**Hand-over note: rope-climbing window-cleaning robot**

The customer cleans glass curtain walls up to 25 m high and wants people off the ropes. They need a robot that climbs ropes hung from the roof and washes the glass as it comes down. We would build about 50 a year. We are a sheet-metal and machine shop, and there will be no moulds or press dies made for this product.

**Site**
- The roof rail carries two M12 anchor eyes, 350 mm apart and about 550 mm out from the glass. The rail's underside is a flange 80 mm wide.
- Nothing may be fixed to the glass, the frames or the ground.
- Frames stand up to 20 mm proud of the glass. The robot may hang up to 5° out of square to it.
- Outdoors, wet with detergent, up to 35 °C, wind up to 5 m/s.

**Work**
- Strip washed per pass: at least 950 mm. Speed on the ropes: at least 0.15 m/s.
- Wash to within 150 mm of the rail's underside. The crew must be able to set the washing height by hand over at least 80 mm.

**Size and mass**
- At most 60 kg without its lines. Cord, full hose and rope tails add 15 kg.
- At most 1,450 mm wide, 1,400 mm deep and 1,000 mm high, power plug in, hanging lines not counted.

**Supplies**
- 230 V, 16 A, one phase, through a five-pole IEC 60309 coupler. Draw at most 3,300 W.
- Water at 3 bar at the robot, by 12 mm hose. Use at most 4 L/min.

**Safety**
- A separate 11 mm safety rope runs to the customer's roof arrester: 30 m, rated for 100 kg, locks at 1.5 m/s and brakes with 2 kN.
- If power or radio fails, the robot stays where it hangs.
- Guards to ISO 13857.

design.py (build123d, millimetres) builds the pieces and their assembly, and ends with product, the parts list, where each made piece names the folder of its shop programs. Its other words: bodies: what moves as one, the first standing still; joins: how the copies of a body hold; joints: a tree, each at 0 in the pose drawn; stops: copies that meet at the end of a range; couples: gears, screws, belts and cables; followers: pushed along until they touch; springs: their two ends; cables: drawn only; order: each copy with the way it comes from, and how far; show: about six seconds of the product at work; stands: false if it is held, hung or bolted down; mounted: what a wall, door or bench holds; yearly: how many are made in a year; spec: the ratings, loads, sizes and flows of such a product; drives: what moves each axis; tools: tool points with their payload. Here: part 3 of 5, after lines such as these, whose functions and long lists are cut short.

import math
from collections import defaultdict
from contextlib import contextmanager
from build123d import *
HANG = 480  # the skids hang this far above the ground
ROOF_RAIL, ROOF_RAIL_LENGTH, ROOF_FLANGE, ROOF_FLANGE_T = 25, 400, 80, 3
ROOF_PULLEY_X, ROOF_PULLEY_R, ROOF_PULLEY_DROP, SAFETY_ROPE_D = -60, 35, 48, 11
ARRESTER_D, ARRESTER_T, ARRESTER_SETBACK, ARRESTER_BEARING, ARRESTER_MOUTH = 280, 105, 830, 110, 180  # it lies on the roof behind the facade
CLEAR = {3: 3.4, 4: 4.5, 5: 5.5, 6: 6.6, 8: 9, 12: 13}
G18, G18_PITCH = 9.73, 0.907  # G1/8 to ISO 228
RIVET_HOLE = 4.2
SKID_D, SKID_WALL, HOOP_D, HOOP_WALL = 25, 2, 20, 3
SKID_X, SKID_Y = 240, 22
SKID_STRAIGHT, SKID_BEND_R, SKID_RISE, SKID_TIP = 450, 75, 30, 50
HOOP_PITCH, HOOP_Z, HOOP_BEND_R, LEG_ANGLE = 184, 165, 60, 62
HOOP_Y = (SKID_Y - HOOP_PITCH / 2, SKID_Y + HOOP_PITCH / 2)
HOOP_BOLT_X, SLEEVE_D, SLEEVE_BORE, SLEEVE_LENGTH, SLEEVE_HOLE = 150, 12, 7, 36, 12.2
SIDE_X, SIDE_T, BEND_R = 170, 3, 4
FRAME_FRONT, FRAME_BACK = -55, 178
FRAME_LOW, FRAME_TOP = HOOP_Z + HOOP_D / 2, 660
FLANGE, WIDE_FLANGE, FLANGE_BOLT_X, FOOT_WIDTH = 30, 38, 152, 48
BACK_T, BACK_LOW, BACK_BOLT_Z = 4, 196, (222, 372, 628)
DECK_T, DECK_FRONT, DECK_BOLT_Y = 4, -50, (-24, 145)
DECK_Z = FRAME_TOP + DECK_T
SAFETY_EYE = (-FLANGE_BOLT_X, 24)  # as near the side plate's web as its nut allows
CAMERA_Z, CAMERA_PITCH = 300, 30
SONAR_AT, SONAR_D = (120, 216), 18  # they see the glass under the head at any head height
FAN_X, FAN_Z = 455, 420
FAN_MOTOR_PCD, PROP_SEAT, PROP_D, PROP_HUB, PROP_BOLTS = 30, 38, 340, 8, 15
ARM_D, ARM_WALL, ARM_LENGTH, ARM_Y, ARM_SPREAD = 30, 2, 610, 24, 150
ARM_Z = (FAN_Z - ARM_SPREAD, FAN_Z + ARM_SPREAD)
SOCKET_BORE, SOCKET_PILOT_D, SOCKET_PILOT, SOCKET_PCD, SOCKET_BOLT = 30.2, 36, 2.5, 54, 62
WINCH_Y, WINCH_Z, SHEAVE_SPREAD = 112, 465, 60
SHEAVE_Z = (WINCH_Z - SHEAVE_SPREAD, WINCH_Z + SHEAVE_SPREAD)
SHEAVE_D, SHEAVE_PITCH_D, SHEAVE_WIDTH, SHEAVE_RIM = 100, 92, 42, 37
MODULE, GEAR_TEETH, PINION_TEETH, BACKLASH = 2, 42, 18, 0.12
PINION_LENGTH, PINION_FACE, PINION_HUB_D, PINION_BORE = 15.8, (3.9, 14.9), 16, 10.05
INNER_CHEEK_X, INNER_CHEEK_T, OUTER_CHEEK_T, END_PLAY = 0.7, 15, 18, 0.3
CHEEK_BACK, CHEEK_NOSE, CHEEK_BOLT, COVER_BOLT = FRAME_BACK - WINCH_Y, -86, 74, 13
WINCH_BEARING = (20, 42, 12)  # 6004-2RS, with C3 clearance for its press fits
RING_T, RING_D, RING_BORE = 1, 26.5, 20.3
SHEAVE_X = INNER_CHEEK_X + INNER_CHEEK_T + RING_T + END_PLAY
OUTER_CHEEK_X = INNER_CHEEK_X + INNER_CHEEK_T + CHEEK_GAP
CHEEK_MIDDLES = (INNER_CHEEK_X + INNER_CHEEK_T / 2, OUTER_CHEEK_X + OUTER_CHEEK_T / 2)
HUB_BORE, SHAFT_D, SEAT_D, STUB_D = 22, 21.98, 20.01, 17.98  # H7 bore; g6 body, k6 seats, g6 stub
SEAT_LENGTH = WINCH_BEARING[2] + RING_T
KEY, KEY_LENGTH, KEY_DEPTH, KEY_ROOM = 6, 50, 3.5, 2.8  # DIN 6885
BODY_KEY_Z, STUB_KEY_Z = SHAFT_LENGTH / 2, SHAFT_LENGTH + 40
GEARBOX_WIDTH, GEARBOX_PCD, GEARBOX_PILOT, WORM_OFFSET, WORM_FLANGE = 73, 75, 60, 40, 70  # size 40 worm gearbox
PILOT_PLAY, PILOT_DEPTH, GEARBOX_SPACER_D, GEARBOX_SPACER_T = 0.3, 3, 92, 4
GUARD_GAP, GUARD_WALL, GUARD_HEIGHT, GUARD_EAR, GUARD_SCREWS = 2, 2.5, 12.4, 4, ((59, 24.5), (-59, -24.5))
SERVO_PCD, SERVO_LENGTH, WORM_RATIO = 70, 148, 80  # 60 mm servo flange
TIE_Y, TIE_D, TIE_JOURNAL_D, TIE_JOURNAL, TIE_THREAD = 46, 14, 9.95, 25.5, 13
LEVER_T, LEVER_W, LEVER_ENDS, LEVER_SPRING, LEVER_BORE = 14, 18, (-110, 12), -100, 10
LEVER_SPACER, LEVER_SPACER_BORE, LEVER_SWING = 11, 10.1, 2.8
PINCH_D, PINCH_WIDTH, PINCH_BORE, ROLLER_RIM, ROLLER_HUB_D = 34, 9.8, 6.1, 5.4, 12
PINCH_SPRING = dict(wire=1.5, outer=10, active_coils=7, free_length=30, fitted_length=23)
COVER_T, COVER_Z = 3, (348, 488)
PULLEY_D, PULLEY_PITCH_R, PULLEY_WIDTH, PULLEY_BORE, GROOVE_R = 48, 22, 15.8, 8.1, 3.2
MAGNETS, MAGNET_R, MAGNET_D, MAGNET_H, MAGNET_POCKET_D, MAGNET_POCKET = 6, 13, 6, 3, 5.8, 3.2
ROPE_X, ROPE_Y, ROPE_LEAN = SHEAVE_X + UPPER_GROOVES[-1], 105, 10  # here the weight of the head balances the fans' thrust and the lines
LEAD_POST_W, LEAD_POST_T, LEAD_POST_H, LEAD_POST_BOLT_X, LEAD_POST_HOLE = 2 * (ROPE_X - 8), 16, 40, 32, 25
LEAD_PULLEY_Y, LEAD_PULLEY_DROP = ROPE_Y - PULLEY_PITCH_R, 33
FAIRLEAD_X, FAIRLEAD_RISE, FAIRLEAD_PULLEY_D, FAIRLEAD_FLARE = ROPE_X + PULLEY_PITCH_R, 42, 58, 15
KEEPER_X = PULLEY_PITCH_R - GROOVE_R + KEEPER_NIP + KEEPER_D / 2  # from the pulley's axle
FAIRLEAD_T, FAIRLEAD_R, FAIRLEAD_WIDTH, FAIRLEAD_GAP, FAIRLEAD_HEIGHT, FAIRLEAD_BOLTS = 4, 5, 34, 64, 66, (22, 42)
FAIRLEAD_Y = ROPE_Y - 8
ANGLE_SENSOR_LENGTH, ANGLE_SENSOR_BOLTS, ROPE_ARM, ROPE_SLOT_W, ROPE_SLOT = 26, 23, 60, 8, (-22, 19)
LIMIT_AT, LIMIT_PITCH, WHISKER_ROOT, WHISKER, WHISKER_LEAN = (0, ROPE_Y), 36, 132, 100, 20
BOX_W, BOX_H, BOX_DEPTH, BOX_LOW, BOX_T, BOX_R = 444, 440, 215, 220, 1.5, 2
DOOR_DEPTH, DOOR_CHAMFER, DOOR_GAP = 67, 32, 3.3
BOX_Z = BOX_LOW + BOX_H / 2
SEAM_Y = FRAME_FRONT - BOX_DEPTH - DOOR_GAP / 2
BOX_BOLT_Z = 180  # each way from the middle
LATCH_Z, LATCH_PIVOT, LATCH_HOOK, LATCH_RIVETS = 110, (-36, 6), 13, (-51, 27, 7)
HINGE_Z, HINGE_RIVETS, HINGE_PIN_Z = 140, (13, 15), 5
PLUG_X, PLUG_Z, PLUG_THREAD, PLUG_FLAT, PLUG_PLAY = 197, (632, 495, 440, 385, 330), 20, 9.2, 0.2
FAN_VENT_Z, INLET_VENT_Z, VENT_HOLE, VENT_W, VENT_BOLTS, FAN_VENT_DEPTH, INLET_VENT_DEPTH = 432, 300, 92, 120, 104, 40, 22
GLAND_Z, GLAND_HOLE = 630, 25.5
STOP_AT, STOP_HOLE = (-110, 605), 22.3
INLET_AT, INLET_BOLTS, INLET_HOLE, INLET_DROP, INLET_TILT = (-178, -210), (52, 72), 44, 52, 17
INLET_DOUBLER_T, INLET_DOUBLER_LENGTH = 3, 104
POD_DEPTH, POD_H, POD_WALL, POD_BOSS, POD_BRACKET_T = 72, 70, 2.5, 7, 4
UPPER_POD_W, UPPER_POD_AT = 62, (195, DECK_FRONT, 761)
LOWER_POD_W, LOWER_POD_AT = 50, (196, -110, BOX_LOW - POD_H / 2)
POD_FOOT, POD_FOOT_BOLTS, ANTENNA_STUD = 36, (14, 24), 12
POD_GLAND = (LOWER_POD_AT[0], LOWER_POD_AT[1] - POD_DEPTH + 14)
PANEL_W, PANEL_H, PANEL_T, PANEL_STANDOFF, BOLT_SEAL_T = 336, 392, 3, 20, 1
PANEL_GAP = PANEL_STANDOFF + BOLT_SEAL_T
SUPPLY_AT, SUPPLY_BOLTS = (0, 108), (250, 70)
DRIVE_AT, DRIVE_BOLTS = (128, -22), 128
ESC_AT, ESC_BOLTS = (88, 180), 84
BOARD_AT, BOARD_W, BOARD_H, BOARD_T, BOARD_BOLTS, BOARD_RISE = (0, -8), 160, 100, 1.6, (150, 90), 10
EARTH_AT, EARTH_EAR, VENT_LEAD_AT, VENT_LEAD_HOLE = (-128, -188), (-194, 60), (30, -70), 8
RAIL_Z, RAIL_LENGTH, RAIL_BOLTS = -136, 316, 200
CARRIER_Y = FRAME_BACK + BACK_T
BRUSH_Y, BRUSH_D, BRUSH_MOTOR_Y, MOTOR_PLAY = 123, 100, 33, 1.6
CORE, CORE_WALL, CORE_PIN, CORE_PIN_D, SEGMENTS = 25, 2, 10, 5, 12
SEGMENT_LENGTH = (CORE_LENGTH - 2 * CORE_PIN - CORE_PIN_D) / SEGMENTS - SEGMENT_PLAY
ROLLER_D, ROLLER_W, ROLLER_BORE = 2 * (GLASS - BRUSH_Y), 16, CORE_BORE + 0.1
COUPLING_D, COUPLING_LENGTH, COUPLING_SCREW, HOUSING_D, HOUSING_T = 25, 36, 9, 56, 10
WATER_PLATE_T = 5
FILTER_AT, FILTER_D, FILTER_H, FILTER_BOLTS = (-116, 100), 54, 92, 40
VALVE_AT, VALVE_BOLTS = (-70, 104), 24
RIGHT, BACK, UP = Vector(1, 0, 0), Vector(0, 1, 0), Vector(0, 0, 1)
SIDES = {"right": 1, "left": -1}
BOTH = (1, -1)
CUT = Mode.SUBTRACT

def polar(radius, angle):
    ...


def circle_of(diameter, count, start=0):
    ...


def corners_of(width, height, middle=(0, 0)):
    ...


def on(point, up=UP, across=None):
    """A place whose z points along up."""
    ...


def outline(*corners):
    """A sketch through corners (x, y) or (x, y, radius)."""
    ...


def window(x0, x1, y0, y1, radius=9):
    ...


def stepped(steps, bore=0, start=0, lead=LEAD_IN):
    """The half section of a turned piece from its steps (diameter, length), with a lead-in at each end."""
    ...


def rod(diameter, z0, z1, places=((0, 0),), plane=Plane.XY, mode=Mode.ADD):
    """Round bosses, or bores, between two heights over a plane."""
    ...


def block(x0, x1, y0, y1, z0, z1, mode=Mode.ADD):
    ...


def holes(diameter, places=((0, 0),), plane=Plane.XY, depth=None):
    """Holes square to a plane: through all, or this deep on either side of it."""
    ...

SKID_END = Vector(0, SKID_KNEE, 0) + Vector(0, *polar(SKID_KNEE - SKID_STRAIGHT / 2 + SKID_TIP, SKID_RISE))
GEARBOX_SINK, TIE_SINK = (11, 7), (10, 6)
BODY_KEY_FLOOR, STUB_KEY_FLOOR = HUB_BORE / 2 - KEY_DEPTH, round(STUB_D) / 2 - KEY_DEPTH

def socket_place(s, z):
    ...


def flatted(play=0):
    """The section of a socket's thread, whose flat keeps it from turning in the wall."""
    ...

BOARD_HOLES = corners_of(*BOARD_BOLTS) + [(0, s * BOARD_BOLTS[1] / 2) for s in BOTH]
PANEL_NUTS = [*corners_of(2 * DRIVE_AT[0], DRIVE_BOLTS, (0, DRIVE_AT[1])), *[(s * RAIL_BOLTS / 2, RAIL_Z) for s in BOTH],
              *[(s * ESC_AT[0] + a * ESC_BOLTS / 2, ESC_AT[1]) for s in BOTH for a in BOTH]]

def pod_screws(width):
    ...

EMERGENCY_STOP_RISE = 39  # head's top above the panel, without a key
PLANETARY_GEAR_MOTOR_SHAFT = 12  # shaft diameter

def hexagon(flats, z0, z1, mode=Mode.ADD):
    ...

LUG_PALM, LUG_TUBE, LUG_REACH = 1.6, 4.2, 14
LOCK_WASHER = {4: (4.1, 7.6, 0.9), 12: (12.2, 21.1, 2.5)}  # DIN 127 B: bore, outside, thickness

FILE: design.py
# ---------------------------------------------------------------- bought drives

def make_gearbox_housing():
    """The output runs along x; the worm stands upright in front of it, with the motor flange below."""
    half, worm = GEARBOX_WIDTH / 2, [(0, -WORM_OFFSET)]
    with BuildPart() as housing:
        extrude(Plane.YZ * window(-71, 50, -50, 50, 6), 30, both=True)
        rod(87, -half, half, plane=Plane.YZ)
        rod(GEARBOX_PILOT, -half - 2.5, half + 2.5, plane=Plane.YZ)
        rod(54, 10 - WORM_FLANGE, 52, worm)
        extrude(Plane.XY.offset(-WORM_FLANGE) * window(-31, 31, -WORM_OFFSET - 31, -WORM_OFFSET + 31, 4), 12)
        for x in (-18, -6, 6, 18):  # cooling ribs
            block(x - 3.5, x + 3.5, 44, 50, -42, 42, CUT)
        rod(72, -20, 20, plane=Plane.YZ, mode=CUT)
        holes(30.1, plane=Plane.YZ)
        rod(25.1, 5.9 - WORM_FLANGE, 45.1, worm, mode=CUT)
        rod(20, -WORM_FLANGE, 0, worm, mode=CUT)
        holes(50, worm, Plane.XY.offset(-WORM_FLANGE), 3.5)
        holes(5, [(x, y - WORM_OFFSET) for x, y in circle_of(SERVO_PCD, 4, 45)], Plane.XY.offset(-WORM_FLANGE), 12)
        for s in BOTH:
            holes(6, circle_of(GEARBOX_PCD, 4, 45), Plane.YZ.offset(s * half), 11)
    return housing.part


def make_worm_wheel():
    half = GEARBOX_WIDTH / 2 + 2.5
    with BuildPart() as wheel:
        revolve(stepped([(30, half - 19.9), (40, 9.9), (60, 20), (40, 9.9), (30, half - 19.9)], round(STUB_D), -half))
        block(0, round(STUB_D) / 2 + KEY_ROOM, -KEY / 2, KEY / 2, -half, half, CUT)
    return wheel.part


def make_worm():
    with BuildPart() as worm:
        revolve(stepped([(25, 34), (19, 62), (25, 13)], start=6))
        holes(14, depth=32)
        block(0, 9.3, -2.5, 2.5, 0, 32, CUT)
    return worm.part


def servo_section(z0, z1):
    extrude(Plane.XY.offset(z0) * outline(*[(*p, 3) for p in circle_of(60 / math.cos(math.pi / 8), 8, 22.5)]), z1 - z0)

def make_servo_stator():
    with BuildPart() as stator:
        extrude(window(-30, 30, -30, 30, 4), -8)
        servo_section(-85, -8)
        rod(50, 0, 3)
        block(-9, 9, 29, 42, -80, -62)  # power and brake plug
        holes(CLEAR[5], circle_of(SERVO_PCD, 4, 45), depth=8)
        rod(31, -76, -19, mode=CUT)
        holes(14.1)
    return stator.part


def make_servo_brake():
    with BuildPart() as brake:
        servo_section(-118, -85)
        rod(46, -98.2, -93.8, mode=CUT)
        holes(14.1)
    return brake.part


def make_servo_encoder():
    with BuildPart() as encoder:
        servo_section(-SERVO_LENGTH, -118)
        chamfer(encoder.edges().group_by(Axis.Z)[0], 2)
        block(-8, 8, 29, 40, -136, -120)
        rod(36, -136, -118, mode=CUT)
    return encoder.part


def make_servo_rotor():
    """Code disc, brake disc, magnets and keyed shaft."""
    with BuildPart() as rotor:
        revolve(stepped([(30, 2), (14, 32), (44, 4), (14, 19), (30, 55), (14, 50)], start=-132))
        block(0, 9, -2.5, 2.5, 7, 27)
    return rotor.part


def make_fan_stator():
    with BuildPart() as stator:
        revolve(stepped([(50, 6), (20, 4), (52, 20)], 10.1))
        with Locations((0, 0, 20)), PolarLocations(21, 12):
            Box(14, 2, 20, mode=CUT)
        holes(4, circle_of(FAN_MOTOR_PCD, 4), depth=6)
    return stator.part


def make_fan_bell():
    with BuildPart() as bell:
        revolve(Plane.XZ * outline((0, 1), (5, 1), (5, 30.2), (26.3, 30.2), (26.3, 9.5), (30, 9.5), (30, 33), (26, 36), (12, 36), (12, PROP_SEAT),
                                   (3, PROP_SEAT), (3, PROP_SEAT + 6), (0, PROP_SEAT + 6)))
        holes(3, circle_of(PROP_BOLTS, 2), Plane.XY.offset(PROP_SEAT), 7)
    return bell.part


def propeller(hand):
    stations = [(14, 18, 6, 6), (35, 25, 4.6, 22), (65, 34, 3.6, 19), (100, 31, 2.8, 13), (140, 22, 2, 9), (PROP_D / 2, 9, 1.2, 7)]  # radius, chord, thickness, angle
    with BuildPart() as prop:
        for side in BOTH:
            for radius, chord, thickness, angle in stations:
                along, rise = polar(1, hand * angle)
                with BuildSketch(Plane((side * radius, 0, PROP_HUB / 2 + min(radius - 14, 50) / 20), (0, side * along, rise), RIGHT * side)):
                    with BuildLine():
                        Spline((-chord / 2, 0), (0.15 * hand * chord, 0.6 * thickness), (chord / 2, 0))
                        Spline((chord / 2, 0), (0.15 * hand * chord, -0.4 * thickness), (-chord / 2, 0))
                    make_face()
            loft()
        extrude(window(-17, 17, -12, 12, 6), PROP_HUB)
        holes(6)
        holes(3.2, circle_of(PROP_BOLTS, 2))
    return prop.part


def make_right_propeller():
    return propeller(1)


def make_left_propeller():
    return propeller(-1)


BELT_TEETH, BELT_WIDTH, BELT_PULLEY_D, BELT_PULLEY_HUB = 24, 9, 37.05, 9  # HTD 5M


def make_belt_pulley():
    with BuildPart() as pulley:
        revolve(stepped([(27, BELT_PULLEY_HUB), (42, 1.5), (BELT_PULLEY_D, BELT_WIDTH + 2), (42, 1.5)], 12, lead=0.3))
        rod(3.4, BELT_PULLEY_HUB + 1.5, BELT_PULLEY_HUB + BELT_WIDTH + 3.5, circle_of(BELT_PULLEY_D - 0.9, BELT_TEETH), mode=CUT)
        rod(5, 0, 14, [(0, BELT_PULLEY_HUB / 2)], Plane.YZ, CUT)
    return pulley.part


def make_coupling():
    with BuildPart() as coupling:
        revolve(stepped([(COUPLING_D, COUPLING_LENGTH)], PLANETARY_GEAR_MOTOR_SHAFT, -COUPLING_LENGTH / 2))
        rod(5, 0, COUPLING_D, circle_of(2 * COUPLING_SCREW, 2, 90), Plane.YZ, CUT)
    return coupling.part


def make_belt():  # its teeth are left off
    with BuildPart() as belt:
        with BuildSketch():
            SlotCenterToCenter(BRUSH_Y - BRUSH_MOTOR_Y, BELT_PULLEY_D + 3.5)
            SlotCenterToCenter(BRUSH_Y - BRUSH_MOTOR_Y, BELT_PULLEY_D, mode=CUT)
        extrude(amount=BELT_WIDTH / 2, both=True)
    return belt.part


def make_brush_segment():
    """A hub with a square bore and sixteen rows of soft nylon bristles."""
    with BuildPart() as segment:
        with BuildSketch():
            Polygon(*[polar(r, 22.5 * k + a) for k in range(16) for r, a in ((22, -4), (BRUSH_D / 2, -4), (BRUSH_D / 2, 4), (22, 4))], align=None)
            Rectangle(CORE + 0.2, CORE + 0.2, mode=CUT)
        extrude(amount=SEGMENT_LENGTH)
    return segment.part


def make_support_roller():
    half = [(ROLLER_BORE / 2, ROLLER_W / 2), (12, ROLLER_W / 2), (13, 3), (34, 3), (35, ROLLER_W / 2 - 1), (ROLLER_D / 2, ROLLER_W / 2 - 1, 3)]
    with BuildPart() as roller:
        revolve(Plane.XZ * outline(*half, *[(r, -z, *corner) for r, z, *corner in half[::-1]]))
    return roller.part


# ---------------------------------------------------------------- bought fittings and electrics

def hinge_leaf(side, knuckles):
    extrude(window(side * 5.5, side * 21, -25, 25, 2), 3)
    for y0, y1 in knuckles:
        block(0, side * 8, y0, y1, 0, 3)
        rod(2 * HINGE_PIN_Z, -y1, -y0, [(0, HINGE_PIN_Z)], Plane.XZ)
    holes(RIVET_HOLE, [(side * HINGE_RIVETS[0], s * HINGE_RIVETS[1]) for s in BOTH])


def make_hinge_fixed_leaf():
    with BuildPart() as leaf:
        hinge_leaf(1, [(-23, -10.1), (10.1, 23)])
        rod(5, -23, 23, [(0, HINGE_PIN_Z)], Plane.XZ)
    return leaf.part


def make_hinge_door_leaf():
    with BuildPart() as leaf:
        hinge_leaf(-1, [(-10, 10)])
        holes(5.1, [(0, HINGE_PIN_Z)], Plane.XZ)
    return leaf.part


def latch_rivets(end):
    return [(LATCH_RIVETS[end], s * LATCH_RIVETS[2]) for s in BOTH]


def make_latch_base():
    x, z = LATCH_PIVOT
    with BuildPart() as base:
        extrude(window(x - 21, x + 8, -14, 14, 3), 1.5)
        extrude(Plane.XZ * outline((x - 6, 0), (x + 6, 0), (x + 5, z + 4, 4), (x - 5, z + 4, 4)), 14, both=True)
        block(x - 7, x + 7, -9.1, 9.1, 1.5, 2 * z, CUT)
        rod(3, -14, 14, [LATCH_PIVOT], Plane.XZ)
        holes(RIVET_HOLE, latch_rivets(0))
    return base.part


def make_latch_lever():
    """A ramp on its hook draws the door in; the hook bears above the pivot, so that the gasket's push keeps it shut."""
    (x, z), hook = LATCH_PIVOT, LATCH_HOOK + 0.2
    with BuildPart() as lever:
        extrude(Plane.XZ * outline((x - 4, z - 4, 4), (x + 4, z - 4, 4), (x + 4, 11), (hook, 11), (hook, z + 1.5), (hook + 2.5, z - 4), (hook + 5, z - 4), (hook + 5, 12, 2),
                                   (hook + 17, 15), (hook + 17, 19, 1), (hook, 17), (x - 4, 17, 8)), 9, both=True)
        extrude(Plane.XY.offset(11) * window(x + 8, hook, -14, 14, 3), 6)
        holes(3.1, [LATCH_PIVOT], Plane.XZ)
    return lever.part


def make_latch_keeper():
    with BuildPart() as keeper:
        extrude(window(3, LATCH_RIVETS[1] + 6, -14, 14, 3), 1.5)
        extrude(Plane.XZ * outline((4, 0), (LATCH_HOOK, 0), (LATCH_HOOK, 10, 0.5), (7, 10, 2)), 10, both=True)
        holes(RIVET_HOLE, latch_rivets(1))
    return keeper.part


INLET_AXIS = Plane((0, 0, -INLET_DROP), RIGHT, (0, *polar(1, 180 + INLET_TILT)))
INLET_MOUTH = 50
CEE_SHROUD, CEE_SHROUD_BORE, CEE_LENGTH, CEE_PCD = 56, 48, 37, 26.5  # IEC 60309, 16 A, five poles


def cee_pins(plane, play=0, mode=Mode.ADD):
    """The shroud and five pins of a plug or inlet, the earth pin the thickest; or the room for them in a coupler."""
    shroud = Face(Wire.make_circle(CEE_SHROUD / 2), [Wire.make_circle(CEE_SHROUD_BORE / 2 - play)])
    extrude(plane * shroud, CEE_LENGTH + play, plane.z_dir, mode=mode)
    for diameter, place in zip((7, 5, 5, 5, 5), circle_of(CEE_PCD, 5, 270)):
        rod(diameter, 0, CEE_LENGTH - 1 + play, [place], plane, mode)


def make_mains_inlet():  # IEC 60309
    with BuildPart() as inlet:
        extrude(window(-34, 34, -45, 45, 6), -8)
        extrude(Plane.YZ * outline((-36, 0), (40, 0), (30, -70, 22), (-36, -80)), 29, both=True)
        rod(60, 0, INLET_MOUTH, plane=INLET_AXIS)
        cee_pins(INLET_AXIS.offset(INLET_MOUTH))
        holes(40, depth=26)
        holes(4, corners_of(*INLET_BOLTS), depth=8)
    return inlet.part


def make_inlet_lid():
    """The inlet's protective cap, held open by the coupler."""
    with BuildPart() as lid:
        revolve(Plane.XZ * outline((0, 0), (40, 0, 4), (40, 18), (34, 18), (34, 5), (22, 5), (22, 10), (0, 10)))
        block(-10, 10, 22, 34, -14, 1)
        rod(60, -40, 0, [(0, -42)], Plane.XZ, CUT)
    return lid.part


def make_plug_body():
    with BuildPart() as plug:
        revolve(Plane.XZ * outline((0, 0), (35, 0, 2), (35, 20, 2), (31, 20), (33, 66, 20), (26, 112, 3), (5, 112), (5, 100), (0, 100)))
        cee_pins(Plane.XY, 0.3, CUT)  # the live side has the sleeves
        with Locations((0, 0, 10)), PolarLocations(35, 12):
            Box(3, 5, 16)
    return plug.part


def make_plug_collar():
    with BuildPart() as collar:
        revolve(Plane.XZ * outline((5, 112), (24, 112), (21, 156, 3), (5, 156)))
    return collar.part


def make_plug_gland():
    with BuildPart() as gland:
        revolve(Plane.XZ * outline((5, 156), (19, 156), (18, 184, 8), (9, 200, 2), (5, 200)))
    return gland.part


SUPPLY_PLUG_D, SUPPLY_PLUG_BODY = 64, 84


def make_supply_plug():  # IEC 60309
    with BuildPart() as plug:
        revolve(stepped([(30, 24), (CEE_SHROUD, SUPPLY_PLUG_BODY - 34), (SUPPLY_PLUG_D, 10)], lead=2))
        cee_pins(Plane.XY.offset(SUPPLY_PLUG_BODY))
        holes(10, depth=30)
    return plug.part


ELBOW_Z, ELBOW_REACH = 50, 48


def contacts_of(poles):
    return circle_of(10, poles) if poles > 1 else [(0, 0)]


def make_panel_socket(poles, key):
    with BuildPart() as socket:
        revolve(stepped([(28, 3), (21, 11)]))
        extrude(flatted(), -14)
        rod(2.1, 6, 14, contacts_of(poles), mode=CUT)
        rod(3, 5, 14, [polar(10.3, angle) for angle in (0, key)], mode=CUT)
    return socket.part


def make_angled_plug(poles, key):
    with BuildPart() as plug:
        revolve(stepped([(29, 20), (23, ELBOW_Z - 23)], start=3))
        with Locations((0, 0, ELBOW_Z)):
            Sphere(12.5)
        rod(22, 0, ELBOW_REACH - 14, [(0, ELBOW_Z)], Plane.YZ)
        rod(18, 0, ELBOW_REACH, [(0, ELBOW_Z)], Plane.YZ)
        holes(21, depth=14.5)
        rod(2, 7, 14.5, contacts_of(poles))
        rod(2.6, 6, 14.5, [polar(10.3, angle) for angle in (0, key)])
    return plug.part


def vent_hood(depth, collar):
    """A rain hood with its slotted mouth at +y, which is fitted downward, and a collar through the wall; the mat is left out."""
    half, neck = VENT_W / 2, VENT_HOLE / 2 - 0.3
    extrude(window(-half, half, -half, half, 6), depth)
    extrude(window(-neck, neck, -neck, neck, 3), -collar)
    block(2 - neck, neck - 2, 2 - neck, neck - 2, -collar, depth - 2, CUT)
    with Locations((0, half, depth / 2)), GridLocations(11, 1, 8, 1):
        Box(9, half, depth - 4, mode=CUT)
    holes(4, corners_of(VENT_BOLTS, VENT_BOLTS), depth=9)


def make_inlet_filter():
    with BuildPart() as vent:
        vent_hood(INLET_VENT_DEPTH, 4)
    return vent.part


def make_filter_fan():
    """Its collar reaches nearly to the panel, so that it draws the air from in front of it; the blades are left out."""
    collar = BOX_T + PANEL_GAP - 3.5
    with BuildPart() as vent:
        vent_hood(FAN_VENT_DEPTH, collar)
        rod(34, -collar, 0)
        with Locations((0, 0, 1.5 - collar)), PolarLocations(VENT_HOLE / 4, 4):
            Box(VENT_HOLE / 2 - 2, 4, 3)
    return vent.part


def make_power_supply():
    with BuildPart() as supply:
        block(-150, 163, -53.5, 53.5, 0, 41)
        block(-163, -150, -48, 48, 0, 24)  # mains and output terminals
        with Locations((110, 0, 41)), GridLocations(8, 44, 10, 2):
            Box(4, 36, 2, mode=CUT)
        holes(4, corners_of(*SUPPLY_BOLTS), depth=6)
    return supply.part


def make_servo_drive():
    with BuildPart() as drive:
        block(-37, 37, -70, 70, 0, 3)
        block(-37, 37, -58, 58, 3, 34)
        block(-30, 30, 30, 48, 34, 46)  # supply and motor terminals
        block(-30, 30, -48, -34, 34, 42)  # encoder and bus plugs
        holes(CLEAR[4], [(0, s * DRIVE_BOLTS / 2) for s in BOTH])
    return drive.part


def make_fan_controller():
    with BuildPart() as controller:
        block(-48, 48, -15, 15, 0, 3)
        block(-36, 36, -15, 15, 3, 22)
        with Locations((0, 0, 22)), GridLocations(1, 5, 1, 5):
            Box(60, 2.5, 8, mode=CUT)
        holes(CLEAR[4], circle_of(ESC_BOLTS, 2))
    return controller.part


def make_din_rail():  # EN 60715, 35 x 7.5
    half = [(13.5, 0), (13.5, 6.5), (17.5, 6.5), (17.5, 7.5), (12.5, 7.5), (12.5, 1)]
    with BuildPart() as rail:
        extrude(Plane.YZ * outline(*half, *[(-y, z) for y, z in half[::-1]]), RAIL_LENGTH / 2, both=True)
        holes(CLEAR[4], circle_of(RAIL_BOLTS, 2))
    return rail.part


def make_rail_module(width, height, depth):
    """Switchgear that snaps on the rail, with a row of terminal screws on each shoulder."""
    half = [(17.5, 7.5), (17.5, 6.5), (16.9, 6.5), (17.9, 4.5), (19, 4.5), (19, 18), (20.5, 18), (20.5, 4.5), (height / 2, 4.5), (height / 2, depth - 20), (22.5, depth - 20), (22.5, depth)]
    with BuildPart() as module:
        extrude(Plane.YZ * outline(*half, *[(-y, z) for y, z in half[::-1]]), width / 2, both=True)
        holes(7, corners_of(width / 2, height / 2 + 22.5), Plane.XY.offset(depth - 20), 4)
    return module.part


def make_sonar():
    with BuildPart() as sonar:
        revolve(stepped([(SONAR_D, 44), (16, 6)], start=-40))
        hexagon(24, 0, 4)
    return sonar.part


def make_antenna():
    with BuildPart() as antenna:
        revolve(stepped([(ANTENNA_STUD, 10), (24, 8), (20, 28)], start=-10))
    return antenna.part


def make_camera():
    with BuildPart() as camera:
        extrude(window(-21, 21, -21, 21, 5), 34)
        revolve(stepped([(26, 16)], 18, 33))
        holes(4, circle_of(CAMERA_PITCH, 2), depth=8)
    return camera.part


def make_limit_switch():
    """Its whisker ends 50 above the raised head, and leans so that the anchor rail or a soffit bends it over."""
    with BuildPart() as switch:
        extrude(window(-24, 24, -11, 11, 3), 4)
        extrude(window(-13, 13, -11, 11, 2), 46)
        rod(14, 45, 55)
        rod(6, 55, WHISKER_ROOT + 2)
        rod(2, 0, WHISKER, plane=Plane((0, 0, WHISKER_ROOT), BACK, UP.rotate(Axis.Y, WHISKER_LEAN)))
        holes(CLEAR[4], circle_of(LIMIT_PITCH, 2), depth=4)
    return switch.part


def make_hall_sensor():
    with BuildPart() as sensor:
        revolve(stepped([(8, 22)], start=-3.5))
        hexagon(11, 0, 3)
    return sensor.part


def make_angle_sensor():
    with BuildPart() as sensor:
        revolve(stepped([(30, ANGLE_SENSOR_LENGTH)]))
        holes(3, circle_of(ANGLE_SENSOR_BOLTS, 2, 90), depth=7)
        holes(6.1, plane=Plane.XY.offset(ANGLE_SENSOR_LENGTH), depth=14)
        rod(10.4, ANGLE_SENSOR_LENGTH - 16.1, ANGLE_SENSOR_LENGTH - 12.9, mode=CUT)
    return sensor.part


def make_angle_sensor_shaft():
    with BuildPart() as shaft:
        revolve(stepped([(6, 28), (10, 3)], start=15, lead=0.3))
        block(-3, 3, 2, 4, 15, 27, CUT)
    return shaft.part


def water_port(plane, tube=8):
    """A push-in port."""
    rod(tube + 7, -2, 14, plane=plane)
    rod(tube + 0.2, -8, 14, plane=plane, mode=CUT)


FILTER_Y, FILTER_PORT_X, VALVE_Y = -FILTER_D / 2 - 4, -10, -20


def make_water_filter():
    half = FILTER_H / 2
    with BuildPart() as strainer:
        rod(FILTER_D, -half + 14, half + 14, [(0, FILTER_Y)])
        fillet(strainer.edges(), 8)
        block(-9, 9, -10, 0, -27, 27)
        water_port(Plane((FILTER_PORT_X, FILTER_Y, 14 - half), RIGHT, -UP))
        water_port(Plane((FILTER_D / 2 - 1, FILTER_Y, half - 4), BACK, RIGHT), 12)
        rod(FILTER_D - 14, 18 - half, half + 8, [(0, FILTER_Y)], mode=CUT)
        holes(4, [(0, s * FILTER_BOLTS / 2) for s in BOTH], Plane.XZ, 8)
    return strainer.part


def make_water_valve():
    with BuildPart() as valve:
        extrude(Plane.XY.offset(-20) * window(-14, 14, -32, 0, 4), 40)
        rod(32, 31, 68, plane=Plane.XZ)  # coil
        water_port(Plane((0, VALVE_Y, -20), RIGHT, -UP))
        water_port(Plane((14, VALVE_Y, 6), BACK, RIGHT))
        rod(17, -15, 11, [(0, VALVE_Y)], mode=CUT)
        holes(4, [(0, s * VALVE_BOLTS / 2) for s in BOTH], Plane.XZ, 8)
    return valve.part


def make_nozzle():
    with BuildPart() as nozzle:
        revolve(stepped([(G18, 6), (10, 12)], start=-6))
        hexagon(13, 0, 6)
        rod(5, -6, 9, mode=CUT)
        holes(1.2)
        block(-5, 5, -0.6, 0.6, 10.5, 12, CUT)
    return nozzle.part


def make_water_fitting():
    with BuildPart() as fitting:
        revolve(stepped([(G18, 6), (13, 19), (12, 2)], start=-6))
        hexagon(14, 0, 5)
        holes(6)
        rod(8.2, 3, 21, mode=CUT)
    return fitting.part


def make_standoff(size, flats, length, thread_length):
    with BuildPart() as standoff:
        hexagon(flats, 0, length)
        rod(size, -thread_length, 0)
        holes(size, plane=Plane.XY.offset(length), depth=thread_length)
    return standoff.part


# ---------------------------------------------------------------- bought roof gear

def make_anchor_rail():
    """Its flange meets the limit switch's whisker however the robot pitches."""
    with BuildPart() as rail:
        extrude(Plane.YZ * window(-ROOF_RAIL / 2, ROOF_RAIL / 2, 0, ROOF_RAIL, 2), ROOF_RAIL_LENGTH / 2, both=True)
        extrude(Plane.YZ * window(-ROOF_FLANGE / 2, ROOF_FLANGE / 2, 0, ROOF_FLANGE_T, 1), ROOF_RAIL_LENGTH / 2, both=True)
        holes(12, RAIL_THREADS)
    return rail.part


def make_roof_block():
    with BuildPart() as fork:
        extrude(Plane.XZ * outline((-14, 0), (-14, -ROOF_PULLEY_DROP - 14, 13), (14, -ROOF_PULLEY_DROP - 14, 13), (14, 0)), 12, both=True)
        block(-14, 14, -9, 9, -2 * ROOF_PULLEY_DROP, -4, CUT)
        rod(10, -12, 12, [(0, -ROOF_PULLEY_DROP)], Plane.XZ)
        rod(12, 0, 20)
    return fork.part


def make_roof_sheave():
    groove = SAFETY_ROPE_D / 2 + 0.3
    with BuildPart() as sheave:
        revolve(stepped([(2 * ROOF_PULLEY_R + 14, 17.6)], 10.1, -8.8))
        revolve(Plane.XZ * window(ROOF_PULLEY_R - groove, 2 * ROOF_PULLEY_R, -groove, groove, groove), mode=CUT)
    return sheave.part


def make_fall_arrester():
    """A sprung drum takes in the safety rope, which leaves at -x; a centrifugal pawl and a friction brake stop a fall."""
    with BuildPart() as case:
        rod(ARRESTER_D, -ARRESTER_T / 2, ARRESTER_T / 2)
        fillet(case.edges().filter_by(GeomType.CIRCLE), 24)
        extrude(outline((-ARRESTER_MOUTH, -22, 8), (-70, -100), (-70, 100), (-ARRESTER_MOUTH, 22, 8)), 26, both=True)
        extrude(window(0, ARRESTER_MOUTH + 10, -28, 28, 26), 4, both=True)
        holes(24, [(ARRESTER_MOUTH - 16, 0)])
        holes(SAFETY_ROPE_D + 3, plane=Plane.YZ.offset(-ARRESTER_MOUTH), depth=40)
    return case.part


# ---------------------------------------------------------------- assembly, in the order of the work
# Every machine screw without a lock nut is set with medium thread-locking adhesive; the box's rivets are set wet in sealant.
# Each welded group is coated after its last seam, before anything else goes on it.

PLACES, BODIES, JOINS, JOINTS, COUPLES, DRIVES, STOPS, SPRINGS = defaultdict(list), defaultdict(list, site=[]), [], [], [], [], [], []
ORDER, FOLLOWERS = [], []
BENCHES, MOVING = [ORDER], ["robot"]
OVER = Rot(180, 0, 0)


def lifted(point):
    return [round(v, 3) for v in Vector(point) + UP * HANG]


def way_of(place, axis=UP):
    return (place * Pos(axis)).position - place.position


def step(names, way=None, travel=120, **more):
    BENCHES[-1].append({"put": names, **({"from": [round(v, 5) for v in way], "travel": travel} if way and "path" not in more else {}), **more})


def copy_of(piece, place, body=None):
    PLACES[piece].append(Pos(0, 0, HANG) * place)
    name = f"{piece}-{len(PLACES[piece])}"
    BODIES[body or MOVING[-1]].append(name)
    return name


def put(piece, place, way=None, body=None, more={}, **joins):
    """One copy, which comes from this way and is joined (weld=[...], press=[...]) to others."""
    name = copy_of(piece, place, body)
    step([name], way, **more)
    JOINS.extend([name, other, how] for how, others in joins.items() for other in others)
    return name


def put_unit(way, *parts):
    """The parts (piece, place, body) of one bought unit."""
    names = [copy_of(*part) for part in parts]
    step(names, way)
    return names


def put_each(piece, places, travel=60, more={}, **joins):
    """Screws, nuts and the like, each along its own axis."""
    by_way = defaultdict(list)
    for place in places:
        by_way[tuple(round(v, 5) for v in way_of(place))].append(copy_of(piece, place))
    for way, names in by_way.items():
        step(names, way, travel, **more)
    names = sum(by_way.values(), [])
    JOINS.extend([name, other, how] for name in names for how, others in joins.items() for other in others)
    return names


def screws(head, size, length, places, **more):
    return put_each(f"{head} screw M{size}x{length}", places, length + 2, more)


def nuts(size, places, **more):
    return put_each(f"Lock nut M{size}", places, 14, more)


def spots(frame, points, z=0, under=False):
    return [frame * Pos(x, y, z) * (OVER if under else Pos()) for x, y in points]


@contextmanager
def bench(name, way, body=None, **more):
    """What is put inside is built aside, and then brought from this way."""
    BENCHES.append([])
    with moving(body or MOVING[-1]):
        yield
    steps = BENCHES.pop()
    BENCHES[-1].append({"group": name, "steps": steps})
    step(["@" + name], way, **more)


@contextmanager
def moving(body):
    MOVING.append(body)
    yield
    MOVING.pop()


def joint(name, kind, parent, point, axis, **more):
    JOINTS.append({"name": name, "type": kind, "on": parent, "moves": name, "at": lifted(point), "axis": [round(v, 6) for v in axis], **more})


def put_bearing(piece, place, way, turning, seat=None):
    outer, inner = put_unit(way, (f"{piece} outer ring", place), (f"{piece} inner ring", place, turning))
    if seat:
        JOINS.append([outer, seat, "press"])
    return inner


def fit_winch(side, s):
    out, lower, upper, idler, servo = RIGHT * s, f"{side} winch", f"{side} upper sheave", f"{side} idler", f"{side} servo"
    along = lambda x, z, y=WINCH_Y, way=1: on((s * x, y, z), out * way)
    inner_face, outer_face = INNER_CHEEK_X + INNER_CHEEK_T, OUTER_CHEEK_X + OUTER_CHEEK_T
    axles = list(zip((lower, upper), SHEAVE_Z))
    with bench(f"{side} winch unit", -BACK):
        cheek = put("Outer cheek", along(outer_face, WINCH_Z, way=-1))
        shafts = []
        for (body, z), piece in zip(axles, ("Drive shaft", "Upper shaft")):
            ring = put_bearing("Winch bearing", along(OUTER_CHEEK_X, z), -out, body, cheek)
            put("Spacer ring", along(OUTER_CHEEK_X - RING_T, z), -out, body)
            shafts.append(put(piece, along(SHEAVE_X - SEAT_LENGTH, z), -out, body, press=[ring]))
            put("Key", along(SHEAVE_X - SEAT_LENGTH + BODY_KEY_Z, z, WINCH_Y + BODY_KEY_FLOOR), BACK, body, {"travel": 8})
        put("Key", along(SHEAVE_X - SEAT_LENGTH + STUB_KEY_Z, SHEAVE_Z[0], WINCH_Y + STUB_KEY_FLOOR), BACK, lower, {"travel": 8})
        gearbox = Pos(s * (outer_face + GEARBOX_WIDTH / 2), WINCH_Y, SHEAVE_Z[0])
        flange = gearbox * Pos(0, -WORM_OFFSET, -WORM_FLANGE)
        case = flange * Rot(0, 0, 90 * s)  # its plugs face inward, so that it drops out past the rear hoop
        with bench(f"{side} gear motor", out):
            _, wheel, worm = put_unit(None, ("Gearbox housing", gearbox), ("Worm wheel", on(gearbox.position, out), lower), ("Worm", flange, servo))
            stator, _, _, rotor = put_unit(-UP, ("Servo stator", case), ("Servo brake", case), ("Servo encoder", case), ("Servo rotor", flange, servo))
            screws("Cap", 5, 16, spots(flange, circle_of(SERVO_PCD, 4, 45), -8, under=True))
        screws("Cap", 6, 20, spots(along(OUTER_CHEEK_X + GEARBOX_SINK[1], SHEAVE_Z[0], way=-1), circle_of(GEARBOX_PCD, 4, 45)))
        gears = [put("Sheave gear", along(SHEAVE_X + SHEAVE_WIDTH, z), -out, body) for body, z in axles]
        pinion = put("Idler pinion", along(OUTER_CHEEK_X - PINION_LENGTH - 0.1, WINCH_Z) * Rot(0, 0, 90), -out, idler)
        put("Shoulder screw 10x16", along(OUTER_CHEEK_X, WINCH_Z, way=-1), -out)
        guard = along(OUTER_CHEEK_X, WINCH_Z, way=-1)
        put("Gear guard", guard, -out)
        put(f"{side.title()} rope guide", guard, -out)
        screws("Button", 4, 16, spots(guard, GUARD_SCREWS, 2 * GUARD_EAR))
        put("Sheave", along(SHEAVE_X, SHEAVE_Z[0]), -out, lower)
        put("Sheave", along(SHEAVE_X + SHEAVE_WIDTH, SHEAVE_Z[1], way=-1), -out, upper)
        put("Tie rod", along(inner_face, WINCH_Z, TIE_Y), -out)
        screws("Cap", 5, 20, [along(outer_face - TIE_SINK[1], WINCH_Z, TIE_Y)])
        lever_x, tensioner, pinch = inner_face + LEVER_SPACER + 0.1, f"{side} tensioner", f"{side} pinch roller"
        with bench(f"{side} lever", -out, tensioner, turn={"at": lifted((0, TIE_Y, WINCH_Z)), "axis": [-1, 0, 0], "angle": LEVER_SWING}):
            lever = put("Tensioner lever", Pos(s * (lever_x + LEVER_T / 2), TIE_Y, WINCH_Z))
            put("Pinch roller", along(lever_x - 0.1, SHEAVE_Z[0], TIE_Y, -1), -out, pinch)
            put("Shoulder screw 6x10", along(lever_x, SHEAVE_Z[0], TIE_Y, -1), -out)
        put("Lever spacer", along(inner_face, WINCH_Z, TIE_Y), -out)
        for (body, z), shaft in zip(axles, shafts):
            put("Spacer ring", along(inner_face, z), -out, body)
            JOINS.append([shaft, put_bearing("Winch bearing", along(inner_face - WINCH_BEARING[2], z), -out, body), "press"])
        put("Inner cheek", along(INNER_CHEEK_X, WINCH_Z), -out)
        screws("Cap", 5, 20, [along(INNER_CHEEK_X + TIE_SINK[1], WINCH_Z, TIE_Y, -1)])
        nose = WINCH_Y + CHEEK_NOSE
        seat = Vector(s * (lever_x + LEVER_T / 2), nose, WINCH_Z + LEVER_SPRING)
        spring = put("Pinch spring", on(seat, BACK), -BACK)
        put("Sheave cover", on((0, nose - COVER_T / 2, WINCH_Z), BACK * -s, out), -BACK)
        screws("Button", 4, 10, [on((s * x, nose - COVER_T, WINCH_Z + a * COVER_BOLT), -BACK) for x in CHEEK_MIDDLES for a in BOTH])
    for body, z in axles + [(idler, WINCH_Z)]:
        joint(body, "hinge", "robot", (s * (OUTER_CHEEK_X - 8), WINCH_Y, z), RIGHT)
    joint(servo, "hinge", "robot", flange.position, UP)
    joint(tensioner, "hinge", "robot", (seat.X, TIE_Y, WINCH_Z), -RIGHT, range=[-LEVER_SWING, LEVER_SWING], holds_by="load")  # its roller rests on the rope
    joint(pinch, "hinge", tensioner, (s * (lever_x - PINCH_WIDTH / 2), TIE_Y, SHEAVE_Z[0]), RIGHT)
    SPRINGS.append({"copy": spring, "from": ["robot", lifted(seat)], "to": [tensioner, lifted(seat + BACK * PINCH_SPRING["fitted_length"])]})
    COUPLES.extend([{"follows": idler, "drive": lower, "ratio": -GEAR_TEETH / PINION_TEETH, "between": [pinion, gears[0]]},
                    {"follows": upper, "drive": idler, "ratio": -PINION_TEETH / GEAR_TEETH, "between": [gears[1], pinion]},
                    {"follows": servo, "drive": lower, "ratio": WORM_RATIO, "between": [worm, wheel], "unit": True}])
    DRIVES.append({"joint": lower, "by": [stator, rotor], "rated": 34, "peak": 60, "speed": 225, "brake": True})  # the gearbox sets both torques


def fit_side_plate(side, s):
    out = RIGHT * s
    gearbox = on((s * SIDE_X, WINCH_Y, SHEAVE_Z[0]), out)
    put("Gearbox spacer", gearbox * Pos(0, 0, -SIDE_T - GEARBOX_SPACER_T), out)
    with bench(f"{side} side", out):
        plate = put(f"{side.title()} side plate", Pos(s * SIDE_X, 0, 0))
        put_each("Clinch nut M6", [*[on((s * HOOP_BOLT_X, y, FRAME_LOW + SIDE_T)) for y in HOOP_Y],
                                *[on((s * FLANGE_BOLT_X, y, FRAME_TOP - SIDE_T), -UP) for y in DECK_BOLT_Y],
                                *[on((s * FLANGE_BOLT_X, FRAME_FRONT + SIDE_T, BOX_Z + a * BOX_BOLT_Z), BACK) for a in BOTH],
                                *[on((s * FLANGE_BOLT_X, FRAME_BACK - SIDE_T, z), -BACK) for z in BACK_BOLT_Z]], 8, press=[plate])
        for z in ARM_Z:
            socket = on((s * SIDE_X, ARM_Y, z), out)
            put("Arm socket", socket, out)
            screws("Button", 5, 10, spots(socket, circle_of(SOCKET_PCD, 3), -SIDE_T, under=True))
    screws("Button", 6, 12, [on((s * FLANGE_BOLT_X, CARRIER_Y, z), BACK) for z in BACK_BOLT_Z])
    screws("Button", 6, 16, spots(gearbox, circle_of(GEARBOX_PCD, 4, 45)))


LEG = on((SKID_X, HOOP_Y[1], SKID_D / 2), RIGHT.rotate(Axis.Y, LEG_ANGLE - 180), -BACK)  # the right rear one, from its foot upward
HOSE_TIES = (75, 115)
WATER_Y = HOOP_Y[1] - HOOP_D / 2 - WATER_PLATE_T
FILTER, VALVE = Pos(FILTER_AT[0], WATER_Y, FILTER_AT[1]), Pos(VALVE_AT[0], WATER_Y, VALVE_AT[1])


def fit_undercarriage():
    with bench("undercarriage", -UP):
        hoops = put_unit(None, *[("Hoop", Pos(0, y, HOOP_Z)) for y in HOOP_Y])
        places = [on((s * SKID_X, SKID_Y, SKID_D / 2), UP, RIGHT * s) for s in BOTH]
        across, down = polar(1, -LEG_ANGLE)
        skids = [put("Skid", place, Vector(s * across, 0, down), weld=hoops) for s, place in zip(BOTH, places)]  # TIG, all round
        sleeves = [[Pos(s * HOOP_BOLT_X, y, FRAME_LOW - SLEEVE_LENGTH) for s in BOTH] for y in HOOP_Y]
        for hoop, pair in zip(hoops, sleeves):
            put_each("Hoop sleeve", pair, weld=[hoop])  # on the pins of the welding jig
        plate = on((0, WATER_Y + WATER_PLATE_T, 0), -BACK)
        put("Water plate", plate, -BACK, more={"travel": 40}, weld=hoops[1:])
        for skid, place in zip(skids, places):
            along, rise = polar(1, SKID_RISE)
            put_each("Tube plug", [place * on((0, s * SKID_END.Y, SKID_END.Z), Vector(0, s * along, rise)) for s in BOTH], press=[skid])
        for piece, place, (x, z), pitch in (("Water filter", FILTER, FILTER_AT, FILTER_BOLTS), ("Water valve", VALVE, VALVE_AT, VALVE_BOLTS)):
            put(piece, place, -BACK, more={"travel": 40})
            screws("Button", 4, 12, spots(plate, [(x, z + s * pitch / 2) for s in BOTH], under=True))
    seats = [sleeve * OVER for pair in sleeves for sleeve in pair]
    put_each("Washer M6", seats, 10)
    screws("Cap", 6, 45, [seat * Pos(0, 0, 1.6) for seat in seats])


ARM_LEAN = ROPE_LEAN - math.degrees(math.asin(PULLEY_PITCH_R / ROPE_ARM))

def fit_fairlead(side, s):
    foot, pulley, arm = Pos(s * FAIRLEAD_X, FAIRLEAD_Y, DECK_Z), f"{side} fairlead pulley", f"{side} rope arm"
    axle, lean = foot * on((0, 0, FAIRLEAD_RISE), BACK), Pos(0, 0, ROPE_Y - FAIRLEAD_Y) * Rot(0, 0, s * ARM_LEAN)
    put("Fairlead", foot, UP)
    screws("Button", 6, 12, spots(foot, [(0, y) for y in FAIRLEAD_BOLTS], FAIRLEAD_T))
    with bench(f"{side} counting pulley", UP, pulley):
        wheel = put("Fairlead pulley", axle * Pos(0, 0, 0.1))
        for place in spots(axle, circle_of(2 * MAGNET_R, MAGNETS), 0.3):
            put("Magnet", place, -BACK, press=[wheel])  # the fork's cheek covers it all the way round
    keeper = axle * Pos(-s * KEEPER_X, 0)
    put("Keeper roller", keeper * Pos(0, 0, 0.1), UP, f"{side} keeper roller")
    for place in (axle, keeper):
        put("Shoulder screw 8x16", place, BACK)
        nuts(6, spots(place, [(0, 0)], -FAIRLEAD_T, under=True))
    put_each("Hall sensor", spots(axle, [(0, -MAGNET_R)], -FAIRLEAD_T, under=True))
    with bench(f"{side} angle sensor", UP):
        _, shaft = put_unit(None, ("Angle sensor", axle * Pos(0, 0, FAIRLEAD_GAP) * OVER), ("Angle sensor shaft", axle * lean, arm))
        put("Rope arm", axle * lean, -BACK, arm, glue=[shaft])  # the flat turns it, epoxy keeps it on
    screws("Cap", 3, 10, spots(axle, circle_of(ANGLE_SENSOR_BOLTS, 2, 90), FAIRLEAD_GAP + FAIRLEAD_T))
    joint(pulley, "hinge", "robot", (axle * lean).position, BACK)
    joint(f"{side} keeper roller", "hinge", "robot", (keeper * lean).position, BACK)
    joint(arm, "hinge", "robot", (axle * Pos(0, 0, FAIRLEAD_GAP - 20)).position, BACK * s, range=[-ROPE_LEAN, 45 - ROPE_LEAN], holds_by="load")


def fit_pod(name, cup, width, middle, gland):
    """An antenna on its bracket, and the nylon cup over it."""
    x, y, z = middle
    face, mouth = on((x, y + POD_BRACKET_T, z), BACK), on(middle, -BACK, RIGHT * math.copysign(1, x))
    put_each("Antenna", [mouth])
    put_each("Antenna nut", [face])
    with bench(name, -BACK):
        put(cup, mouth)
        if gland:
            put_each("Gland M12", [mouth * on((width / 2, 0, POD_DEPTH - 18), RIGHT)])
            put("Gland nut M12", mouth * on((width / 2 - POD_WALL, 0, POD_DEPTH - 18), -RIGHT), more={"path": [list(way_of(mouth, RIGHT) * -20), [0, POD_DEPTH, 0]]})
    put_each("Tapping screw", spots(face, pod_screws(width)))


def fit_pulley(name, axle):
    put("Tail pulley", axle * Pos(0, 0, 0.1), way_of(axle), name)
    put("Shoulder screw 8x16", axle, way_of(axle))
    joint(name, "hinge", "robot", (axle * Pos(0, 0, 8)).position, RIGHT)


def fit_deck():
    with bench("deck", UP):
        deck = put("Deck", Pos(0, 0, FRAME_TOP))
        put_each("Clinch nut M6", [on((s * FAIRLEAD_X, FAIRLEAD_Y + y, FRAME_TOP), -UP) for s in BOTH for y in FAIRLEAD_BOLTS], press=[deck])
        put_each("Rope bush", [Pos(s * ROPE_X, ROPE_Y, DECK_Z) for s in BOTH], press=[deck])
        post = Pos(0, LEAD_PULLEY_Y, FRAME_TOP)
        put("Lead post", post, -UP)
        screws("Button", 6, 16, spots(post, circle_of(2 * LEAD_POST_BOLT_X, 2), DECK_T))
        for side, s in SIDES.items():
            fit_pulley(f"{side} lead pulley", post * on((s * LEAD_POST_W / 2, 0, -LEAD_PULLEY_DROP), RIGHT * s))
            fit_fairlead(side, s)
            foot = Pos(s * UPPER_POD_AT[0], UPPER_POD_AT[1], DECK_Z)
            with bench(f"{side} upper pod", UP):
                put("Pod stand", foot)
                fit_pod(f"{side} upper cup", "Upper pod", UPPER_POD_W, (s * UPPER_POD_AT[0], *UPPER_POD_AT[1:]), gland=True)
            screws("Button", 4, 8, spots(foot, [(a * POD_FOOT_BOLTS[0], POD_FOOT_BOLTS[1]) for a in BOTH], POD_BRACKET_T))
        put("Limit switch", Pos(*LIMIT_AT, DECK_Z), UP)
        screws("Button", 4, 8, spots(Pos(*LIMIT_AT, DECK_Z), circle_of(LIMIT_PITCH, 2), 4))
    screws("Button", 6, 12, [Pos(s * FLANGE_BOLT_X, y, DECK_Z) for s in BOTH for y in DECK_BOLT_Y])
    under = Pos(*SAFETY_EYE, FRAME_TOP - SIDE_T) * OVER  # the safety eye goes through deck and side plate
    put_each("Eye bolt", [Pos(*SAFETY_EYE, DECK_Z)])
    through_deck = {"path": [[0, 0, -25], [95, 0, 0], [0, 0, 150]]}
    put("Lock washer M12", under, more=through_deck)
    put("Nut M12", under * Pos(0, 0, LOCK_WASHER[12][2]), more=through_deck)


PANEL = on((0, FRAME_FRONT - BOX_T - PANEL_GAP - PANEL_T, BOX_Z), -BACK)
BOX_FRAME, DOOR_FRAME = on((0, SEAM_Y + DOOR_GAP / 2, BOX_Z), BACK), on((0, SEAM_Y - DOOR_GAP / 2, BOX_Z), -BACK)
MODULES = {"Breaker": (36, 86, 72), "Contactor": (36, 86, 70), "Converter": (32, 110, 102), "Terminal block": (40, 70, 52),
           "Safety relay": (23, 100, 110), "Radio": (30, 90, 74), "Inertial unit": (24, 62, 50), "Fuse holder": (18, 70, 60), "Brush driver": (18, 70, 84)}  # width, height, depth
RAIL_ROW = (("Breaker", -118), ("Contactor", -78), ("Contactor", -38), ("Terminal block", 2), ("Converter", 41), ("Safety relay", 70), ("Radio", 98),
            ("Inertial unit", 126), ("Fuse holder", -146), ("Brush driver", 148))
STOP = on((-BOX_W / 2, *STOP_AT), -RIGHT)
INLET = Pos(*INLET_AT, BOX_LOW)
PLUG = INLET * INLET_AXIS.location * Pos(0, 0, INLET_MOUTH)
GLAND_WAYS = circle_of(15, 8, 22.5)
PLUG_KINDS = [("Panel socket", "Angled plug"), *[(f"{kind} socket", f"{kind} plug") for kind in ("Coaxial", "Six-pole", "Eight-pole", "Two-pole")]]


def through_door(*moves):
    return [list(move) for move in (*moves, -BACK * (BOX_DEPTH + 20))]


def fit_earth_stud(place, sheet, lug_angles, length, behind_frame=True):
    """A screw through the sheet, which is scraped bare there, with its lugs, a lock washer and a nut."""
    more = {"path": [list(way_of(place) * 20), [60, 0, 0], list(way_of(place) * -100)]} if behind_frame else {}
    screws("Button", 4, length, [place * OVER])
    for k, angle in enumerate(lug_angles):
        put_each("Earth lug", [place * Pos(0, 0, sheet + k * LUG_PALM) * Rot(0, 0, angle)], 20, more)
    top = place * Pos(0, 0, sheet + len(lug_angles) * LUG_PALM)
    put_each("Lock washer M4", [top], 20, more)
    nuts(4, [top * Pos(0, 0, LOCK_WASHER[4][2])], **more)


def fit_box():
    corners = corners_of(2 * FLANGE_BOLT_X, 2 * BOX_BOLT_Z)
    with bench("box", -BACK):
        shell = put("Box shell", Pos(0, FRAME_FRONT, BOX_Z))
        floor = put("Box floor", Pos(0, FRAME_FRONT, BOX_LOW), -UP, weld=[shell])  # TIG, ground flush
        roof = put("Box roof", Pos(0, FRAME_FRONT, BOX_LOW + BOX_H - BOX_T), UP, weld=[shell])
        put("Inlet doubler", INLET * Pos(0, 0, BOX_T), -BACK, weld=[shell, floor])
        put("Seal frame", BOX_FRAME, -BACK, weld=[shell, floor, roof])
        put("Pod hanger", on((*LOWER_POD_AT[:2], BOX_LOW), -UP, -RIGHT), -UP, weld=[floor])
        fit_earth_stud(BOX_FRAME * Pos(*EARTH_EAR), BOX_T, (90, 270), 12)
        for (socket, _), z in zip(PLUG_KINDS, PLUG_Z):
            put_each(socket, [socket_place(s, z) for s in BOTH])
        for piece, z in (("Filter fan", FAN_VENT_Z), ("Inlet filter", INLET_VENT_Z)):
            vent = on((0, FRAME_FRONT, z), BACK)
            put(piece, vent, BACK)
            screws("Button", 4, 8, spots(vent, corners_of(VENT_BOLTS, VENT_BOLTS), -BOX_T, under=True))
        for s in BOTH:
            put_each("Socket nut", [on((s * PLUG_X, FRAME_FRONT - BOX_T, z), -BACK) for z in PLUG_Z], more={"path": through_door(BACK * -20, (RIGHT * s + UP) * -30)})
        put_each("Gland M25", [on((0, FRAME_FRONT, GLAND_Z), BACK)])
        put_each("Gland nut M25", [on((0, FRAME_FRONT - BOX_T, GLAND_Z), -BACK)], more={"path": through_door(BACK * -20, UP * -30)})
        put_each("Gland M12", [Pos(*POD_GLAND, BOX_LOW + BOX_T)], more={"path": through_door(UP * 40, RIGHT * -30)})
        put_each("Gland nut M12", [Pos(*POD_GLAND, BOX_LOW) * OVER])
        fit_pod("lower cup", "Lower pod", LOWER_POD_W, LOWER_POD_AT, gland=False)
        put_unit(-UP, ("Mains inlet", INLET), ("Inlet lid", PLUG * on((0, -42, 16), -BACK, -RIGHT)))
        screws("Cap", 4, 12, spots(INLET, corners_of(*INLET_BOLTS), BOX_T + INLET_DOUBLER_T), path=through_door(UP * 40, RIGHT * 30))
        put_unit(-RIGHT, ("Stop button body", STOP), ("Stop button head", STOP, "stop button"))
        for piece in ("Stop button nut", "Stop button contacts"):
            put(piece, STOP, more={"path": through_door(RIGHT * 30)})
    put_each("Bolt seal", spots(PANEL, corners, -PANEL_T - PANEL_GAP), BOX_DEPTH + 20)
    put_each("Panel standoff", spots(PANEL, corners, -PANEL_T - PANEL_STANDOFF), BOX_DEPTH + 20)  # they hold the box while the panel is out
    with bench("panel", -BACK, travel=BOX_DEPTH + 20):
        panel = put("Mounting panel", PANEL)
        put_each("Clinch nut M4", spots(PANEL, PANEL_NUTS, -PANEL_T, under=True), press=[panel])
        put_each("Snap bushing", spots(PANEL, [VENT_LEAD_AT]), 20, snap=[panel])
        put("Power supply", PANEL * Pos(*SUPPLY_AT), -BACK)
        screws("Button", 4, 8, spots(PANEL, corners_of(*SUPPLY_BOLTS, SUPPLY_AT), -PANEL_T, under=True))
        for s in BOTH:
            drive, controller = PANEL * Pos(s * DRIVE_AT[0], DRIVE_AT[1]), PANEL * Pos(s * ESC_AT[0], ESC_AT[1])
            put("Servo drive", drive, -BACK)
            put("Fan controller", controller, -BACK)
            screws("Button", 4, 8, spots(drive, circle_of(DRIVE_BOLTS, 2, 90), 3) + spots(controller, circle_of(ESC_BOLTS, 2), 3))
        board = PANEL * Pos(*BOARD_AT, BOARD_RISE)
        put_each("Standoff", spots(board, BOARD_HOLES, -BOARD_RISE))
        put("Controller board", board, -BACK)
        screws("Button", 3, 6, spots(board, BOARD_HOLES, BOARD_T))
        rail = put("DIN rail", PANEL * Pos(0, RAIL_Z), -BACK)
        screws("Button", 4, 8, spots(PANEL * Pos(0, RAIL_Z), circle_of(RAIL_BOLTS, 2), 1))
        fit_earth_stud(PANEL * Pos(*EARTH_AT, -PANEL_T), PANEL_T, (0, 180, 270), 16, behind_frame=False)
        for piece, x in RAIL_ROW:
            put(piece, PANEL * Pos(x, RAIL_Z), -BACK, snap=[rail])
    screws("Button", 6, 12, spots(PANEL, corners))
    joint("stop button", "slide", "robot", (STOP * Pos(0, 0, EMERGENCY_STOP_RISE)).position, RIGHT, range=[0, 5])


def fit_door():
    hinges = [on((-BOX_W / 2, SEAM_Y, BOX_Z + s * HINGE_Z), -RIGHT) for s in BOTH]
    latches = [on((BOX_W / 2, SEAM_Y, BOX_Z + s * LATCH_Z), RIGHT, -BACK) for s in BOTH]
    edge, hinge_rivets = SEAM_Y - DOOR_GAP / 2, lambda side: [(side * HINGE_RIVETS[0], s * HINGE_RIVETS[1]) for s in BOTH]
    with bench("door leaf", -BACK, "door"):
        shell = put("Door shell", Pos(0, edge, BOX_Z))
        caps = [put("Door cap", Pos(0, edge, z), way, weld=[shell]) for z, way in ((BOX_LOW, -UP), (BOX_LOW + BOX_H - BOX_T, UP))]
        frame = put("Seal frame", DOOR_FRAME, BACK, weld=[shell, *caps])
        fit_earth_stud(DOOR_FRAME * Pos(*EARTH_EAR), BOX_T, (270,), 10)
        put("Door gasket", on((0, edge, BOX_Z), BACK), BACK, glue=[frame])  # drawn at its free thickness; the shut door squeezes it by a third
        for latch in latches:
            keeper = put("Latch keeper", latch, RIGHT)
            put_each("Rivet 4x3", spots(latch, latch_rivets(1), 1.5))
    for hinge in hinges:
        put_unit(-RIGHT, ("Hinge fixed leaf", hinge), ("Hinge door leaf", hinge, "door"))
        put_each("Rivet 4x4.5", spots(hinge, hinge_rivets(1), 3))
        with moving("door"):
            put_each("Rivet 4x4.5", spots(hinge, hinge_rivets(-1), 3))
    for name, latch in zip(("upper", "lower"), latches):
        base, lever = put_unit(RIGHT, ("Latch base", latch), ("Latch lever", latch, f"{name} latch"))
        put_each("Rivet 4x3", spots(latch, latch_rivets(0), 1.5))
        joint(f"{name} latch", "hinge", "robot", (latch * Pos(LATCH_PIVOT[0], 0, LATCH_PIVOT[1])).position, way_of(latch, -BACK), range=[0, 70], holds_by="hand")
    joint("door", "hinge", "robot", (hinges[0] * Pos(0, 0, HINGE_PIN_Z)).position, -UP, range=[0, 110], holds_by=[lever, keeper], after={"upper latch": 70, "lower latch": 70})


def cage_place(s):
    return on((s * FAN_X, 0, FAN_Z), BACK, RIGHT * s)
